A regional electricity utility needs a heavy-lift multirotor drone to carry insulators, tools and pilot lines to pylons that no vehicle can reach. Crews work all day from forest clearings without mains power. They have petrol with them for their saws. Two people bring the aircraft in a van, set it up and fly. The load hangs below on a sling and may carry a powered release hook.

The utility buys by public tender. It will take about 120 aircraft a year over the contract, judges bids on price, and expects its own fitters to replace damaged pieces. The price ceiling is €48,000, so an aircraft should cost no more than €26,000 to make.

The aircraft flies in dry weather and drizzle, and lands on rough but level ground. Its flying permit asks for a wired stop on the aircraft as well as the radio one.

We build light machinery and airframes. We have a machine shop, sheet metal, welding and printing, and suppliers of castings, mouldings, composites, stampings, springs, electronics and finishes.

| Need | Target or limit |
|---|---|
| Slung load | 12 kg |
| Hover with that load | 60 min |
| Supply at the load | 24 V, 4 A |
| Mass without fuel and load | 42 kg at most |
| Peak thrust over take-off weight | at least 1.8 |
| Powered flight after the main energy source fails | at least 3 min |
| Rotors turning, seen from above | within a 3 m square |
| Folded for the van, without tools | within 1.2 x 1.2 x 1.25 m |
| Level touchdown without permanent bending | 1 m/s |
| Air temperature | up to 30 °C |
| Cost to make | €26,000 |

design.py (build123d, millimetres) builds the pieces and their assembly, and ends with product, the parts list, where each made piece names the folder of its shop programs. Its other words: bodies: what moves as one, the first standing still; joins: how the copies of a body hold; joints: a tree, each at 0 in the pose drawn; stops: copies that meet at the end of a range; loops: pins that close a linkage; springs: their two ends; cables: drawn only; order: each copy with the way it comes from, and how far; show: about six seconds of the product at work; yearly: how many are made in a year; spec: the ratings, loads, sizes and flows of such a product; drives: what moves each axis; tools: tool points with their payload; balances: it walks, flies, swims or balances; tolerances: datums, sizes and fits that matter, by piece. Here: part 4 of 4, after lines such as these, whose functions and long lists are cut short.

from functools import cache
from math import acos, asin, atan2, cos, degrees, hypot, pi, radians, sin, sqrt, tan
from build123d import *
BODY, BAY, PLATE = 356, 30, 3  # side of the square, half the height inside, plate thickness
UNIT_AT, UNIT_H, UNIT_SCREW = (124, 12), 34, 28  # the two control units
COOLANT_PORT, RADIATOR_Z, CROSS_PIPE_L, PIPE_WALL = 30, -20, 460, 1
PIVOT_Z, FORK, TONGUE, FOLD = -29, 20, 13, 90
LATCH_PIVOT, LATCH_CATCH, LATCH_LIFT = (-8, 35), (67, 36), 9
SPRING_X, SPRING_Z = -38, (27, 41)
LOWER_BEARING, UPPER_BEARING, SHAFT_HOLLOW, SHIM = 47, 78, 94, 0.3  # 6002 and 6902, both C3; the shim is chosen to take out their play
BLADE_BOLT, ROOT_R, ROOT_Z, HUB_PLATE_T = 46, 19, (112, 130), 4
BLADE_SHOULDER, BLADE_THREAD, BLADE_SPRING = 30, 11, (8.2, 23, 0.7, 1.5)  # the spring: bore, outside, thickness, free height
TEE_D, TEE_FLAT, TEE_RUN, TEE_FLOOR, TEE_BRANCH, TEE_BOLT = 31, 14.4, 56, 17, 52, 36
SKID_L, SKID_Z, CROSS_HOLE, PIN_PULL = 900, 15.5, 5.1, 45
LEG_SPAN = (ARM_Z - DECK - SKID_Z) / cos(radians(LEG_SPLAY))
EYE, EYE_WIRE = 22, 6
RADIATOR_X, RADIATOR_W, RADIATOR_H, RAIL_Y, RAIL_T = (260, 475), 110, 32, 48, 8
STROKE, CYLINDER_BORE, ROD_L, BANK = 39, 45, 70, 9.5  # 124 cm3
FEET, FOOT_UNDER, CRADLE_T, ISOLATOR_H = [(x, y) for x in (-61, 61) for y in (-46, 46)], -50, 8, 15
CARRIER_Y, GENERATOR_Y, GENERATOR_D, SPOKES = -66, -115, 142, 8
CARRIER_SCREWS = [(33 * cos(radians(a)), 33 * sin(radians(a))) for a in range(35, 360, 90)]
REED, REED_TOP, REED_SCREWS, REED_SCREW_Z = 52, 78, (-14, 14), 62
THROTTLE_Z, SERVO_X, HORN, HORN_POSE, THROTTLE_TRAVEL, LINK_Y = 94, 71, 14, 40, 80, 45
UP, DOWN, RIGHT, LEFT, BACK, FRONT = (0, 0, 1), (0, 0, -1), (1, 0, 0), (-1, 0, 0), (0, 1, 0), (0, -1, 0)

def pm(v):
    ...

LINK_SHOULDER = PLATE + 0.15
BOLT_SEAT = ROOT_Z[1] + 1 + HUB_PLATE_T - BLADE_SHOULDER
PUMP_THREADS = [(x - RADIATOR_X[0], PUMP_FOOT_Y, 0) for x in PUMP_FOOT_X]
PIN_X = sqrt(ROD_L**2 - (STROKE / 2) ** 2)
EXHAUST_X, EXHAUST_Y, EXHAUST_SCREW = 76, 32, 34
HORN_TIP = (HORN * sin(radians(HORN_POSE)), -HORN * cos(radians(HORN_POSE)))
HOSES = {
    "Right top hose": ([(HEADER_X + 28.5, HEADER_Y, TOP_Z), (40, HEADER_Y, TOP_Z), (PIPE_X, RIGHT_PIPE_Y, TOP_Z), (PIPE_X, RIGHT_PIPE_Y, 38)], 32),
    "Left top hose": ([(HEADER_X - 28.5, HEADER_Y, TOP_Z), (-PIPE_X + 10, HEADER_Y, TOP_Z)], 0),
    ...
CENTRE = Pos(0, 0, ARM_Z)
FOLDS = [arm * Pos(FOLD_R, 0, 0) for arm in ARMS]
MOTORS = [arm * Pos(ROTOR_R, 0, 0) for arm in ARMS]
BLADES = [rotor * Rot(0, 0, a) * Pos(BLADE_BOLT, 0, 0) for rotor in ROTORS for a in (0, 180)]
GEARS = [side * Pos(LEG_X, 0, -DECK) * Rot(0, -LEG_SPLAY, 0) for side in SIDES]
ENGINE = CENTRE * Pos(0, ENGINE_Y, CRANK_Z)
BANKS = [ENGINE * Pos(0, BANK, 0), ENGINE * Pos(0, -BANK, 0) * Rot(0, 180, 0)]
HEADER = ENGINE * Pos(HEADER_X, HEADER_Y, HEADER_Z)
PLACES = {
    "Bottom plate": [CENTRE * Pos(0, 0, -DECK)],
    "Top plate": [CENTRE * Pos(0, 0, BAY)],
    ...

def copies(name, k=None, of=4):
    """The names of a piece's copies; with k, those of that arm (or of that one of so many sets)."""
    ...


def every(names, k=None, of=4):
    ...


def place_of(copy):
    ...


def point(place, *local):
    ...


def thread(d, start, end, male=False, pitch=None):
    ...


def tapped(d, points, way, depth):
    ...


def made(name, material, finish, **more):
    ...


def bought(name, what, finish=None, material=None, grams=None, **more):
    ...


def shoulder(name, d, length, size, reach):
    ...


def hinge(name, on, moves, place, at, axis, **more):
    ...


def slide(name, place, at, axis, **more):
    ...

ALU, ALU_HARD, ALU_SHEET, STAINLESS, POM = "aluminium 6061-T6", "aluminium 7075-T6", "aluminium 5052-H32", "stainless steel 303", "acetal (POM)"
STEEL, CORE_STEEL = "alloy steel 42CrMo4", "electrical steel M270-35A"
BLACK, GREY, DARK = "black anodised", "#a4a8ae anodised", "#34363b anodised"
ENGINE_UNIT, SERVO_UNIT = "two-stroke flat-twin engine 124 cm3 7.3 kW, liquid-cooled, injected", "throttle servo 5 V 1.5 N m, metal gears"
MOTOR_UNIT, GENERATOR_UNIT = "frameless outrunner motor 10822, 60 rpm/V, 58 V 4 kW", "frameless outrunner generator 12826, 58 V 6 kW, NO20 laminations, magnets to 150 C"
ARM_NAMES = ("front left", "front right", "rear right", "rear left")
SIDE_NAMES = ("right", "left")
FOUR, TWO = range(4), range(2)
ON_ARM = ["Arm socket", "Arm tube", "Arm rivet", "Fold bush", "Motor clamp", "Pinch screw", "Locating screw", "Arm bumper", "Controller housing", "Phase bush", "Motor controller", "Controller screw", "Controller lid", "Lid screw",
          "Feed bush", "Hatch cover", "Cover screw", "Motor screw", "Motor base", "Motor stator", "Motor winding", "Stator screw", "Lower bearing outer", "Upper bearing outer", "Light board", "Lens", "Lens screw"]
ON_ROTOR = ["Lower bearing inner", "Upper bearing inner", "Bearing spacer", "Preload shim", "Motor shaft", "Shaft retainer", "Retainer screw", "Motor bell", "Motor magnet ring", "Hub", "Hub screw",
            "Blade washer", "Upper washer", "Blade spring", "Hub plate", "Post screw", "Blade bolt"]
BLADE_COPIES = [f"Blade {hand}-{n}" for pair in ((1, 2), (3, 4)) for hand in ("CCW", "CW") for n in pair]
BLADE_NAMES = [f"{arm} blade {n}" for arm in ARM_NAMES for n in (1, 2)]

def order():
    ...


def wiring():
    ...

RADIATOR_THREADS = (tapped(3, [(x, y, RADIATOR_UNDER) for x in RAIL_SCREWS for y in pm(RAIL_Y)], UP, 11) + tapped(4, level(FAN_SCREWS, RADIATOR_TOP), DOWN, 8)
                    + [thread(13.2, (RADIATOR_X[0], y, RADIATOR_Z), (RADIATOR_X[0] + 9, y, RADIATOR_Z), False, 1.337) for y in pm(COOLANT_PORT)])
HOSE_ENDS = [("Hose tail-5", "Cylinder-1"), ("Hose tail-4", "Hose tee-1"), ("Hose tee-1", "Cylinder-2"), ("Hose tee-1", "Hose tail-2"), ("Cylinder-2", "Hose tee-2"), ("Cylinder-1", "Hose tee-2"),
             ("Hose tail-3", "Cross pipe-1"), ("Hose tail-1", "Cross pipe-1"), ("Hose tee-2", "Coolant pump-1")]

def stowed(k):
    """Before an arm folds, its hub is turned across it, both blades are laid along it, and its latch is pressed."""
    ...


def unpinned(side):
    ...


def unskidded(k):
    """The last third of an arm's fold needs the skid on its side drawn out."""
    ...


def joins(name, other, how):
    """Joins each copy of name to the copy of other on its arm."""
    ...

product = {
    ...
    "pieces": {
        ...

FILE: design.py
        **bought("Grommet", "grommet 18 x 24 x 3", "black rubber", "rubber EPDM"),
        **bought("Lead grommet", "split strain-relief grommet 40 x 22 x 3 for three leads", "black rubber", "rubber EPDM"),
        **bought("Cable bush", "cable bush 5 x 8 x 16", "black rubber", "rubber EPDM"),
        **made("Battery tray", ALU_SHEET, BLACK),
        **bought("Tray screw", "ISO7380 M3x6"),
        **bought("Battery pad", "self-adhesive foam 2 mm", "dark grey foam", "foam", 5),
        **bought("Stop pad", "self-adhesive foam 2 mm", "dark grey foam", "foam", 1),
        **bought("Battery", "lithium polymer battery 14S 52 V 10 Ah 25C, 50C for 10 s, with slow 200 A fuse, protection and balancing board and thermistor", "#23262b plastic", "PVC", 2700),
        **bought("Battery strap", "hook-and-loop strap 20 mm", "black fabric", "fabric", 8),
        **bought("Pull loop", "self-adhesive webbing pull loop 20 mm", "red fabric", "fabric", 2),
        **bought("Board spacer", "hexagon spacer M3 x 6, male-female", "brass", "brass C360", threads=[thread(3, (0, 0, 6), (0, 0, 12), True), thread(3, (0, 0, 0), (0, 0, 5.2))]),
        **bought("Board screw", "ISO7380 M3x6"),
        **made("Power board", "FR4", "green plastic"),
        **bought("Rail converter", "sixteenth-brick converter 36 to 75 V (100 V surge), 12 V 8.3 A, with heat sink", BLACK, ALU, 28),
        **bought("Tray spacer", "hexagon spacer M3 x 22, female-female", "brass", "brass C360", threads=[thread(3, (0, 0, 0), (0, 0, 8)), thread(3, (0, 0, 22), (0, 0, 14))]),
        **made("Avionics tray", ALU_SHEET, BLACK),
        **bought("Avionics screw", "ISO7380 M3x8"),
        **bought("Damping pad", "self-adhesive damping foam 3 mm", "dark grey foam", "foam", 2),
        **bought("Flight controller", "flight controller 5 V 3 W with two supply inputs, inertial sensors, barometer and dual GNSS receiver", "#d96a1e plastic", "ABS", 90),
        **bought("Receiver", "self-adhesive radio control receiver 2.4 GHz, 5 V 0.5 W, MMCX socket", "black plastic", "ABS", 15),
        **bought("Telemetry radio", "self-adhesive telemetry radio 900 MHz, 5 V 1 W, MMCX socket", "dark grey plastic", "ABS", 20),
        **bought("Generator controller", "rectifier, starter and 14S charge controller 58 V 120 A with overvoltage cut-off, stop input and 4 W fan", BLACK, ALU, 350, threads=tapped(4, [(x, 0, 0) for x in pm(UNIT_SCREW)], UP, 9)),
        **bought("Engine controller", "engine control unit 12 V 6 W with stop input", "aluminium", ALU, 140, threads=tapped(4, [(x, 0, 0) for x in pm(UNIT_SCREW)], UP, 9)),
        **bought("Unit screw", "ISO7380 M4x10"),
        **bought("Phase plug", "keyed, latching three-pole plug 120 A", "black plastic", "PA6", 25),
        **bought("Loom plug", "keyed, latching 16-pole plug", "black plastic", "PA6", 12),
        **bought("Plug seal", "self-adhesive rubber seal 47 x 22 x 3 for a 37 x 12 plug", "black rubber", "rubber EPDM"),
        **bought("Antenna", "helical GNSS antenna with M3 stud", "#3a3c40 plastic", "ASA", 20, threads=[thread(3, (0, 0, 0), (0, 0, -PLATE), True)]),
        **bought("Aerial", "panel-mount stub aerial 900 MHz and 2.4 GHz, with coax and MMCX plug", "black plastic", "ASA", 10, threads=[thread(6, (0, 0, 0), (0, 0, -9), True, 0.75)]),
        **bought("Aerial nut", "panel nut M6 x 0.75", "brass", "brass C360", threads=[thread(6, (0, 0, 0), (0, 0, 2.5), False, 0.75)]),
        **bought("Stop button", "latching stop button 12 mm, one closing contact, IP65", "#c0281e plastic", "PA6", 10, threads=[thread(12, (0, 0, 0), (0, 0, -11), True, 1)]),
        **bought("Stop nut", "panel nut M12 x 1", "brass", "brass C360", threads=[thread(12, (0, 0, 0), (0, 0, 3), False, 1)]),
        **bought("Battery plug", "anti-spark plug and socket 58 V 200 A, 400 A for 10 s", "#e8c47a plastic", "PA6", 45),
        **made("Stub tube", ALU, BLACK),
        **made("Fixed socket", ALU_HARD, BLACK),
        **bought("Stub rivet", "blind rivet 4.8 x 10", "stainless steel", "stainless steel 304", set=True),
        **made("Arm socket", ALU_HARD, BLACK),
        **made("Arm tube", ALU, BLACK),
        **bought("Arm rivet", "blind rivet 4.8 x 10", "stainless steel", "stainless steel 304", set=True),
        **made("Fold bush", "phosphor bronze", "bronze"),
        **shoulder("Fold bolt", 8, 2 * FORK, 6, 11),
        **bought("Fold nut", "ISO7040 M6"),
        **made("Latch", ALU_HARD, BLACK),
        **made("Latch spring", "stainless steel 304", "stainless steel"),
        **shoulder("Latch bolt", 6, 25, 5, 9.5),
        **bought("Latch nut", "ISO7040 M5"),
        **made("Motor clamp", ALU, BLACK),
        **bought("Pinch screw", "ISO4762 M4x20", "stainless steel", "stainless steel 304"),
        **bought("Locating screw", "ISO4026 M5x6", "blackened steel"),
        **bought("Arm bumper", "self-adhesive rubber foot 16 x 16 x 8", "black rubber", "rubber EPDM"),
        **made("Controller housing", ALU, BLACK),
        **bought("Phase bush", "cable grommet 4 x 5.5 x 2", "black rubber", "silicone"),
        **bought("Motor controller", "sensorless motor controller 58 V 120 A, potted, with a fused 0.5 A output for the light", "#1d3a2a plastic", "PBT-GF30", 110),
        **bought("Controller screw", "ISO4762 M3x12", "blackened steel"),
        **made("Controller lid", "ASA", "black plastic"),
        **bought("Lid screw", "ISO7380 M3x8", "blackened steel"),
        **bought("Feed bush", "cable bush 15 x 18 x 8", "black rubber", "rubber EPDM"),
        **made("Hatch cover", ALU_SHEET, BLACK),
        **bought("Cover screw", "ISO7380 M3x8", "blackened steel"),
        **bought("Motor screw", "ISO4762 M5x25"),
        **made("Motor base", ALU, BLACK),
        **bought("Motor stator", MOTOR_UNIT, "dark grey steel", CORE_STEEL, 470),
        **bought("Motor winding", MOTOR_UNIT, "copper", "copper", 260),
        **bought("Stator screw", "ISO4762 M4x12"),
        **bought("Lower bearing outer", "BEARING 6002"),
        **bought("Upper bearing outer", "BEARING 6902"),
        **made("Light board", "FR4", "white plastic"),
        **made("Lens", "PC", "#e6e8ea plastic"),
        **bought("Lens screw", "ISO7380 M3x10", "stainless steel", "stainless steel 304"),
        **bought("Lower bearing inner", "BEARING 6002"),
        **bought("Upper bearing inner", "BEARING 6902"),
        **made("Bearing spacer", STAINLESS, "stainless steel"),
        **bought("Preload shim", "shim ring 15 x 19 x 0.3", "steel", "spring steel"),
        **made("Motor shaft", STEEL, "blackened steel"),
        **made("Shaft retainer", STAINLESS, "stainless steel"),
        **bought("Retainer screw", "ISO4762 M6x12"),
        **made("Motor bell", ALU, DARK),
        **bought("Motor magnet ring", MOTOR_UNIT, "steel", "mild steel S235", 210),
        **made("Hub", ALU_HARD, BLACK),
        **bought("Hub screw", "ISO4762 M4x25", "blackened steel"),
        **made("Blade washer", POM, "black plastic"),
        **made("Upper washer", POM, "black plastic"),
        **bought("Blade spring", "disc spring DIN 2093 23 x 8.2 x 0.7", "blackened steel", "spring steel", flexible=True),
        **made("Hub plate", ALU_HARD, BLACK),
        **bought("Post screw", "ISO7380 M4x12", "blackened steel"),
        **shoulder("Blade bolt", 8, BLADE_SHOULDER, 6, BLADE_THREAD),
        **bought("Blade CCW", "carbon folding propeller blade 47 x 18 in, anticlockwise", "#2b2c2e plastic", "PA6-GF30", 210),
        **bought("Blade CW", "carbon folding propeller blade 47 x 18 in, clockwise", "#2b2c2e plastic", "PA6-GF30", 210),
        **made("Leg socket", ALU, BLACK),
        **bought("Socket screw", "ISO4762 M4x10"),
        **made("Leg rib", ALU, BLACK),
        **bought("Rib screw", "ISO4762 M4x75"),  # class 12.9
        **made("Leg", ALU_HARD, BLACK),
        **made("Tee", ALU, BLACK),
        **made("Brace", ALU, BLACK),
        **bought("Load eye", "eye bolt M5 x 35, rated 40 kg", "blackened steel", "stainless steel 304", threads=[thread(5, (0, 0, -20), (0, 0, -35), True)]),
        **bought("Eye nut", "ISO7040 M5", "blackened steel", "stainless steel 304"),
        **made("Skid", ALU_HARD, "aluminium"),
        **bought("Cross bolt", "ISO7380 M5x35", "blackened steel", "stainless steel 304"),  # a shear pin: its lock nut is only snug
        **bought("Skid pin", "ball lock pin 5 x 30", "blackened steel", "stainless steel 304"),
        **bought("Cross nut", "ISO7040 M5", "blackened steel", "stainless steel 304"),
        **bought("Converter pad", "self-adhesive mounting foam 8 mm", "dark grey foam", "foam", 1),
        **bought("Payload converter", "fused step-down converter 58 V to 24 V 4 A, potted", "#eceef0 anodised", ALU, 30),
        **bought("Upper cable tie", "cable tie 3.6 x 200", "black plastic", "PA6", flexible=True),
        **bought("Lower cable tie", "cable tie 3.6 x 200", "black plastic", "PA6", flexible=True),
        **bought("Tube tie", "cable tie 3.6 x 200", "black plastic", "PA6", flexible=True),
        **bought("Payload plug", "XT60 socket", "#c9a06a plastic", "PA6", 4),
        **made("Tank", "HDPE", "white plastic"),
        **bought("Tank boss", "spin-weld boss with blind brass insert M5", "white plastic", "HDPE", 4, threads=[thread(5, (0, 0, 1), (0, 0, -11))]),
        **bought("Tank insert", "spin-weld boss with blind brass insert M3", "white plastic", "HDPE", 2, threads=[thread(3, (0, 0, 0.8), (0, 0, -7))]),
        **bought("Filler neck", "spin-weld filler neck 76 mm", "white plastic", "HDPE", threads=[thread(76, (0, 0, 3), (0, 0, 17), True, 4)]),
        **bought("Filler cap", "vented fuel cap 76 mm with gasket", "black plastic", "HDPE", threads=[thread(76, (0, 0, 3), (0, 0, 17), False, 4)]),
        **bought("Tank outlet", "spin-weld tank outlet with strainer and level sensor 5 V", "white plastic", "HDPE", 40),
        **made("Tank plate", ALU_SHEET, BLACK),
        **bought("Tank plate screw", "ISO7380 M5x10", "blackened steel"),
        **made("Front hanger", ALU, BLACK),
        **made("Rear hanger", ALU, BLACK),
        **bought("Hanger screw", "ISO4762 M5x12"),
        **made("Radiator rail", ALU, BLACK),
        **bought("Rail screw", "ISO7380 M4x10", "blackened steel"),
        **bought("Radiator", "brazed aluminium radiator 215 x 110 x 32, G1/4 ports", "aluminium", "aluminium 3003-H14", 360, threads=RADIATOR_THREADS),
        **bought("Long radiator screw", "ISO4762 M3x25", "blackened steel"),
        **bought("Short radiator screw", "ISO4762 M3x16", "blackened steel"),
        **bought("Fan", "high-pressure fan 92 x 92 x 25, 12 V 18 W", "light grey plastic", "PBT-GF30", 130),
        **bought("Fan screw", "ISO4762 M4x30", "blackened steel"),
        **bought("Hose tail", "hose tail G1/4 x 10 with O-ring", "aluminium", ALU, threads=[thread(13.2, (0, 0, 0), (0, 0, -7), True, 1.337)]),
        **bought("Pump union", "push-in fitting G1/4 for 10 mm pipe, self-sealing", "aluminium", ALU, threads=[thread(13.2, (0, 0, 0), (0, 0, -7), True, 1.337)]),
        **bought("Coolant pump", "coolant pump 12 V 10 W with foot, 10 mm spigots", "black plastic", "PPS-GF40", 125, threads=tapped(3, PUMP_THREADS, FRONT, 7)),
        **bought("Pump screw", "ISO4762 M3x14"),
        **made("Cross pipe", ALU, "aluminium"),
        **bought("Fuel pump", "fuel pump 12 V 6 W with filter and 3 bar regulator", BLACK, ALU, 110),
        **bought("Fuel pump screw", "ISO4762 M3x10"),
        **made("Cradle", ALU, BLACK),
        **bought("Cradle bolt", "ISO4762 M5x20", "blackened steel"),
        **bought("Ignition module", "twin CDI ignition module 12 V 8 W", "black plastic", "PBT-GF30", 190),
        **bought("Ignition screw", "ISO4762 M4x10"),
        **bought("Isolator", "silicone isolator 22 x 15 with two M6 studs", "black rubber", "silicone", 18, threads=[thread(6, (0, 0, 0), (0, 0, -7.5), True), thread(6, (0, 0, ISOLATOR_H), (0, 0, ISOLATOR_H + 10), True)]),
        **made("Engine post", ALU, BLACK),
        **bought("Foot bolt", "ISO4762 M6x16", "blackened steel"),
        **bought("Front crankcase", ENGINE_UNIT, "aluminium", "aluminium A356", 560, threads=tapped(5, [(x, CARRIER_Y, z) for x, z in CARRIER_SCREWS], BACK, 10)),
        **bought("Rear crankcase", ENGINE_UNIT, "aluminium", "aluminium A356", 460),
        **bought("Main bearing", ENGINE_UNIT, "steel", "bearing steel 100Cr6", 65),
        **bought("Crank seal", ENGINE_UNIT, "black rubber", "rubber FKM", 6),
        **bought("Crankshaft", ENGINE_UNIT, "steel", "alloy steel 42CrMo4", 950, threads=[thread(10, (0, -114, 0), (0, -128, 0), True, 1.25)]),
        **bought("Connecting rod", ENGINE_UNIT, "steel", "case-hardening steel 16MnCr5", 80),
        **bought("Piston", ENGINE_UNIT, "aluminium", "aluminium A356", 85),
        **bought("Cylinder", ENGINE_UNIT, "aluminium", "aluminium A356", 380, threads=tapped(5, [(EXHAUST_X, EXHAUST_Y, z) for z in pm(EXHAUST_SCREW)], FRONT, 12)),
        **bought("Cylinder head", ENGINE_UNIT, "aluminium", "aluminium A356", 310),
        **bought("Spark plug", ENGINE_UNIT, "steel", "mild steel S235", 25),
        **bought("Plug cap", "shielded spark plug cap", "black rubber", "silicone", 15),
        **bought("Reed block", ENGINE_UNIT, BLACK, ALU, 110, threads=[t for s in pm(1) for t in tapped(4, [(x, s * REED / 2, REED_SCREW_Z) for x in REED_SCREWS], (0, -s, 0), 10)]),
        **bought("Throttle body", ENGINE_UNIT, "aluminium", "aluminium A380", 170),
        **bought("Butterfly", ENGINE_UNIT, "brass", "brass C360", 22, threads=tapped(3, [(HORN_TIP[0], LINK_Y, HORN_TIP[1])], FRONT, 4.8)),
        **bought("Silencer", "silencer for a 62 cm3 two-stroke cylinder", "stainless steel", "stainless steel 304", 240),
        **bought("Silencer screw", "ISO4762 M5x12"),
        **bought("Air filter", "pod air filter, 44 mm neck", "black rubber", "rubber NBR", 90),
        **bought("Filter clamp", "worm-drive hose clamp 50-70", "stainless steel", "stainless steel 304", 18),
        **made("Servo bracket", ALU, "aluminium"),
        **bought("Servo bracket screw", "ISO4762 M4x12"),
        **bought("Bracket screw", "ISO4762 M4x10"),
        **bought("Servo", SERVO_UNIT, "#d8425a plastic", "PA6-GF30", 58),
        **bought("Servo horn", SERVO_UNIT, BLACK, ALU, 4, threads=tapped(3, [(HORN_TIP[0], LINK_Y, HORN_TIP[1])], FRONT, 4.8)),
        **bought("Servo screw", "ISO4762 M3x6"),
        **made("Throttle link", POM, "black plastic"),
        **bought("Link screw", "shoulder screw DIN 923 M3 x 3", "stainless steel", "stainless steel 304", threads=[thread(3, (0, 0, -LINK_SHOULDER), (0, 0, -LINK_SHOULDER - 4.5), True)]),
        **made("Stator carrier", ALU, "#eceef0 anodised"),
        **bought("Carrier screw", "ISO4762 M5x12", "blackened steel"),
        **bought("Generator stator", GENERATOR_UNIT, "black paint", CORE_STEEL, 700),
        **bought("Generator winding", GENERATOR_UNIT, "#d9552f paint", "copper", 480),
        **made("Generator rotor", ALU_HARD, "#6b7077 anodised"),
        **bought("Generator magnet ring", GENERATOR_UNIT, "steel", "mild steel S235", 380),
        **made("Generator hub", STEEL, "blackened steel"),
        **bought("Rotor bolt", "ISO4762 M5x14", "blackened steel"),
        **bought("Crank nut", "all-metal flange lock nut M10 x 1.25", "blackened steel", "bolt steel 23MnB4", threads=[thread(10, (0, 0, 0), (0, 0, 10), False, 1.25)]),
        **made("Header bracket", ALU_SHEET, BLACK),
        **made("Header base", ALU, "aluminium", threads=[thread(42, (0, 0, 24), (0, 0, 32), True, 1.5)]),
        **bought("Header screw", "ISO4762 M4x10"),
        **bought("Header seal", "ORING 40x2.5"),
        **made("Header vessel", ALU, DARK, threads=[thread(42, (0, 0, 25), (0, 0, 35), False, 1.5)]),
        **bought("Header cap", "coolant pressure cap 1.1 bar with seal, M24 x 1.5", "stainless steel", "stainless steel 304", 45, threads=[thread(24, (0, 0, 124), (0, 0, 118), True, 1.5)]),
        **bought("Overflow nipple", "hose nipple M5 x 5", BLACK, ALU, threads=[thread(5, (0, 0, 0), (0, 0, -5), True)]),
        **bought("Hose tee", "hose tee 10 mm", "brass", "brass CW617N"),
        **bought("Hose clamp", "worm-drive hose clamp 12-20", "stainless steel", "stainless steel 304", 8),
        **{name: {"bought": "silicone coolant hose 10 x 18", "finish": "black rubber", "material": "silicone"} for name in HOSES},
    },
    # Both blade bolts are close fits in the hub and in its plate
    "tolerances": {name: {"features": [{"at": [x, 0, z], "size": "H7", "position": zone} for x in pm(BLADE_BOLT)]}
                   for name, z, zone in (("Hub", BOLT_SEAT + 3, 0.03), ("Hub plate", HUB_PLATE_T / 2, 0.05))},

    "bodies": {
        "frame": ["Bottom plate-1"],
        **{f"{arm} arm": every(ON_ARM, k) + copies("Latch bolt", k)[1:] + copies("Latch nut", k)[1:] for k, arm in enumerate(ARM_NAMES)},
        **{f"{arm} latch": copies("Latch", k) for k, arm in enumerate(ARM_NAMES)},
        **{f"{arm} rotor": every(ON_ROTOR, k) for k, arm in enumerate(ARM_NAMES)},
        **{name: [copy] for name, copy in zip(BLADE_NAMES, BLADE_COPIES)},
        **{f"{side} skid": copies("Skid", k, 2) for k, side in enumerate(SIDE_NAMES)},
        **{f"skid pin {n + 1}": [pin] for n, pin in enumerate(copies("Skid pin"))},
        "crank": every(["Crankshaft", "Generator rotor", "Generator magnet ring", "Generator hub", "Rotor bolt", "Crank nut"]),
        **{f"rod {k + 1}": copies("Connecting rod", k, 2) for k in TWO},
        **{f"piston {k + 1}": copies("Piston", k, 2) for k in TWO},
        "servo horn": ["Servo horn-1", "Link screw-2"],
        "butterfly": ["Butterfly-1", "Link screw-1"],
        "throttle link": ["Throttle link-1"],
    },
    "joins": [
        *joins("Tube clamp", "Stub tube", "clamp"), *[[pin, clamp, "press"] for pin, clamp in zip(copies("Clamp pin"), 2 * copies("Tube clamp"))],
        *joins("Feed bush", "Controller lid", "press"), *joins("Arm bumper", "Motor clamp", "glue"),
        *joins("Stub rivet", "Stub tube", "stake"), *joins("Arm rivet", "Arm tube", "stake"),  # blind rivets, pulled from outside
        *joins("Stub tube", "Fixed socket", "glue"), *joins("Arm tube", "Arm socket", "glue"), *joins("Fold bush", "Arm socket", "press"), *joins("Motor clamp", "Arm tube", "clamp"),
        *joins("Lower bearing outer", "Motor base", "press"),
        *joins("Lower bearing inner", "Motor shaft", "press"), *joins("Upper bearing inner", "Motor shaft", "press"), *joins("Motor magnet ring", "Motor bell", "glue"),
        *joins("Light board", "Lens", "glue"),  # sealed with silicone round its rim
        ["Generator stator-1", "Stator carrier-1", "glue"], ["Generator magnet ring-1", "Generator rotor-1", "glue"],  # epoxy, good to 180 C
        ["Damping pad-1", "Avionics tray-1", "glue"], ["Flight controller-1", "Damping pad-1", "glue"], ["Receiver-1", "Avionics tray-1", "glue"], ["Telemetry radio-1", "Avionics tray-1", "glue"],
        *[[post, "Front panel-1", "glue"] for post in copies("Door post")[2:]], ["Lead grommet-1", "Bottom plate-1", "press"], *[[brick, "Power board-1", "solder"] for brick in copies("Rail converter")],
        ["Battery pad-1", "Battery tray-1", "glue"], ["Stop pad-1", "Battery tray-1", "glue"], ["Pull loop-1", "Battery-1", "glue"], *[[strap, "Battery-1", "tie"] for strap in copies("Battery strap")],
        *[[bush, copies("Tube clamp", k)[0], "press"] for k, bush in enumerate(copies("Cable bush"))],
        *[[seal, "Top plate-1", "glue"] for seal in copies("Plug seal")], ["Phase plug-1", "Generator controller-1", "press"], ["Loom plug-1", "Engine controller-1", "press"], ["Coolant pump-1", "Pump union-1", "press"], ["Tube tie-1", "Leg socket-4", "tie"],
        ["Converter pad-1", "Leg-1", "glue"], ["Payload converter-1", "Converter pad-1", "glue"], *[[f"{name} cable tie-1", "Payload converter-1", "tie"] for name in ("Upper", "Lower")],
        *[[insert, "Tank-1", "weld"] for insert in every(["Tank boss", "Tank insert"])], ["Filler neck-1", "Tank-1", "weld"], ["Tank outlet-1", "Tank-1", "weld"],  # spin welds
        ["Air filter-1", "Throttle body-1", "press"], ["Filter clamp-1", "Air filter-1", "clamp"], *[[f"Plug cap-{n}", f"Spark plug-{n}", "press"] for n in (1, 2)],
        *[[f"{name}-1", end, "press"] for name, ends in zip(HOSES, HOSE_ENDS) for end in ends],
        *[[clamp, f"{name}-1", "clamp"] for k, name in enumerate(HOSES) for clamp in copies("Hose clamp", k, len(HOSES))],
    ],
    "joints": [
        *[hinge(f"{arm} latch", "frame", f"{arm} latch", FOLDS[k], (LATCH_PIVOT[0], 0, LATCH_PIVOT[1]), FRONT, range=[0, LATCH_LIFT]) for k, arm in enumerate(ARM_NAMES)],
        # The arms rest on their bumpers at 60 degrees. For transport the aircraft is lifted onto its stand, the skids are drawn out and the arms fold right down; the stand is left out
        *[hinge(f"{arm} fold", "frame", f"{arm} arm", FOLDS[k], (0, 0, PIVOT_Z), BACK, range=[0, FOLD], after=stowed(k) | unskidded(k),
                holds_by=[f"Latch-{k + 1}", copies("Latch bolt", k)[1]]) for k, arm in enumerate(ARM_NAMES)],
        *[hinge(f"{arm} rotor", f"{arm} arm", f"{arm} rotor", MOTORS[k], (0, 0, LOWER_BEARING + 20), DOWN if k % 2 else UP) for k, arm in enumerate(ARM_NAMES)],
        *[hinge(name, f"{ARM_NAMES[n // 2]} rotor", name, BLADES[n], (0, 0, sum(ROOT_Z) / 2), UP, range=[-90, 90], holds_by=[f"Blade spring-{n + 1}", BLADE_COPIES[n]]) for n, name in enumerate(BLADE_NAMES)],
        *[slide(f"skid pin {n + 1}", place, (0, 0, -TEE_FLAT), UP, range=[0, PIN_PULL], comes_out=True) for n, place in enumerate(PLACES["Skid pin"])],
        *[slide(f"{side} skid", GEARS[k], (0, 0, -LEG_SPAN), BACK, range=list(pm(SKID_L)), comes_out=True, after=unpinned(k)) for k, side in enumerate(SIDE_NAMES)],
        hinge("crank", "frame", "crank", ENGINE, (0, 0, 0), BACK),
        *[hinge(f"big end {k + 1}", "crank", f"rod {k + 1}", BANKS[k], (0, 0, STROKE / 2), BACK) for k in TWO],
        *[slide(f"piston {k + 1}", BANKS[k], (PIN_X, 0, 0), RIGHT) for k in TWO],
        hinge("throttle servo", "frame", "servo horn", ENGINE, (SERVO_X, LINK_Y - 10, THROTTLE_Z), BACK, range=[0, THROTTLE_TRAVEL]),
        hinge("butterfly", "frame", "butterfly", ENGINE, (0, 0, THROTTLE_Z), BACK),
        hinge("throttle link", "servo horn", "throttle link", ENGINE, (SERVO_X + HORN_TIP[0], LINK_Y + 1.6, THROTTLE_Z + HORN_TIP[1]), BACK),
    ],
    "loops": [
        *[{"between": [f"rod {k + 1}", f"piston {k + 1}"], "at": point(BANKS[k], PIN_X, 0, 0), "axis": list(BACK)} for k in TWO],
        {"between": ["throttle link", "butterfly"], "at": point(ENGINE, HORN_TIP[0], LINK_Y + 1.6, THROTTLE_Z + HORN_TIP[1]), "axis": list(BACK)},
    ],
    "stops": [
        *[{"joint": f"{arm} fold", "at": at, "between": [f"Arm socket-{k + 1}", f"Fixed socket-{k + 1}"]} for k, arm in enumerate(ARM_NAMES) for at in (0, FOLD)],
        *[{"joint": f"{arm} latch", "at": LATCH_LIFT, "between": [f"Latch-{k + 1}", f"Fixed socket-{k + 1}"]} for k, arm in enumerate(ARM_NAMES)],
        *[{"joint": f"skid pin {n + 1}", "at": 0, "between": [f"Skid pin-{n + 1}", f"Tee-{2 * n + 2}"]} for n in FOUR],
        *[{"joint": name, "at": at, "between": [BLADE_COPIES[n], f"Hub-{n // 2 + 1}"]} for n, name in enumerate(BLADE_NAMES) for at in pm(90)],
    ],
    "springs": [{"copy": f"Latch spring-{k + 1}", "from": ["frame", point(FOLDS[k], SPRING_X, 0, SPRING_Z[0])], "to": [f"{arm} latch", point(FOLDS[k], SPRING_X, 0, SPRING_Z[1])]} for k, arm in enumerate(ARM_NAMES)],
    "drives": [
        # At 55 kg each rotor hovers at 1,800 rpm and 6.7 N m, 5.8 kW in all; at 2,600 rpm it lifts 280 N, twice its share
        # That is its heaviest. With 12 kg of load and 4 kg of fuel (53 kg), hovering takes 5.5 kW and the rails 0.25 kW, which leaves 4% of the generator to charge the battery
        *[{"joint": f"{arm} rotor", "by": [f"Motor stator-{k + 1}", f"Motor magnet ring-{k + 1}"], "rated": 7, "peak": 14, "speed": 15600, "brake": False} for k, arm in enumerate(ARM_NAMES)],
        {"joint": "crank", "by": ["Generator stator-1", "Generator magnet ring-1"], "rated": 7.6, "peak": 12, "speed": 45000, "brake": False},  # the generator starts the crank; then the pistons drive it, and it brakes with this torque
        {"joint": "throttle servo", "by": ["Servo-1", "Servo horn-1"], "rated": 0.5, "peak": 1.5, "speed": 400, "brake": False},
    ],
    "tools": [{"on": eye, "at": point(place_of(eye), 0, 0, EYE + 4), "payload_kg": 6} for eye in copies("Load eye")],  # 12 kg is slung from the two eyes
    "balances": True,
    # Rails: 58 V 105 A from the generator controller (rectifier), which holds the 14S battery at its float voltage and so charges it. The battery gives 112 A to hover alone and 340 A
    # for the rotors' peak (10 s at most), through its fuse, its plug and a 6 AWG pair. Suppressors clamp the bus; the generator controller shuts off above 62 V.
    # On the power board, two fused 75 V converters (100 V surge) give 12 V 8 A each: 6.6 A at most are drawn on the left, 4.5 A on the right. Two fused 160 V converters
    # give the flight controller 5 V 2 A twice. A 3 A fuse feeds the converter on the leg, which gives the payload 24 V 4 A.
    # Each rotor motor: three 12 AWG phases from its controller, which has a 10 AWG pair (25 A, 85 A peak; XT90 at the board, bullet plugs under the hatch) and a signal lead,
    # and passes 58 V on to the light through a 0.5 A fuse. No brakes or encoders.
    # Generator and starter: three 8 AWG phases to the plug on the generator controller, then a 6 AWG pair to the board's screw terminals.
    # Generator controller (12 V right, CAN, stop): its own fan, coolant pump and two fans. Engine controller (12 V left, CAN, stop): through the loom's plug the ignition module with two plug leads,
    # injector, throttle servo and the crank and coolant sensors; fuel pump, two fans, the fuel level sensor and the battery's data lead.
    # Cooling: the four fans pass 0.15 m3/s through 0.029 m2 of core, which sheds 5.7 kW from coolant at 95 C into air at 30 C.
    # Flight controller (5 V twice, four throttle signals, CAN, bus voltage): two GNSS antennas; receiver and telemetry radio, each with a coax to its aerial under the body.
    # Stop: the button on the deck grounds the four throttle signals and both units' stop inputs by wire, which cuts rotors, ignition, fuel and generator; then the battery's plug isolates the aircraft.
    # In flight, one radio switch cuts ignition and fuel pump, and leaves the rotors on the battery; a second disarms the rotors.
    "cables": wiring(),
    "order": order(),
    "show": [
        {"move": {joint: at for k in FOUR for joint, at in stowed(k).items()}, "seconds": 0.8},
        {"move": {f"{arm} fold": 59.5 for arm in ARM_NAMES}, "seconds": 1},  # lowered by hand, until their bumpers rest on the ground
        {"move": {f"{arm} fold": 0 for arm in ARM_NAMES}, "seconds": 1},
        {"move": {"crank": 360, "throttle servo": 25, **{joint: 0 for k in FOUR for joint in stowed(k)}}, "seconds": 0.8},
        {"move": {"crank": 2880, "throttle servo": THROTTLE_TRAVEL, **{f"{arm} rotor": 1080 for arm in ARM_NAMES}}, "seconds": 3, "steady": True},
    ],
    "spec": {
        "grams": 33000,  # an estimate, without fuel and load
        "volts": 58,
        "size": [None, None, 996],
        "loads": [{"on": "Hub-1", "newtons": 280, "way": list(UP), "at": point(MOTORS[0], 0, 0, ROOT_Z[0] - 1)}],  # one rotor's peak thrust
        "flows": [{"of": "water", "bar": 1.1, "in": point(HEADER, 0, 0, 60), "out": point(CENTRE, RADIATOR_X[0] + 14, COOLANT_PORT, RADIATOR_Z), "bore": 6}],
    },
}
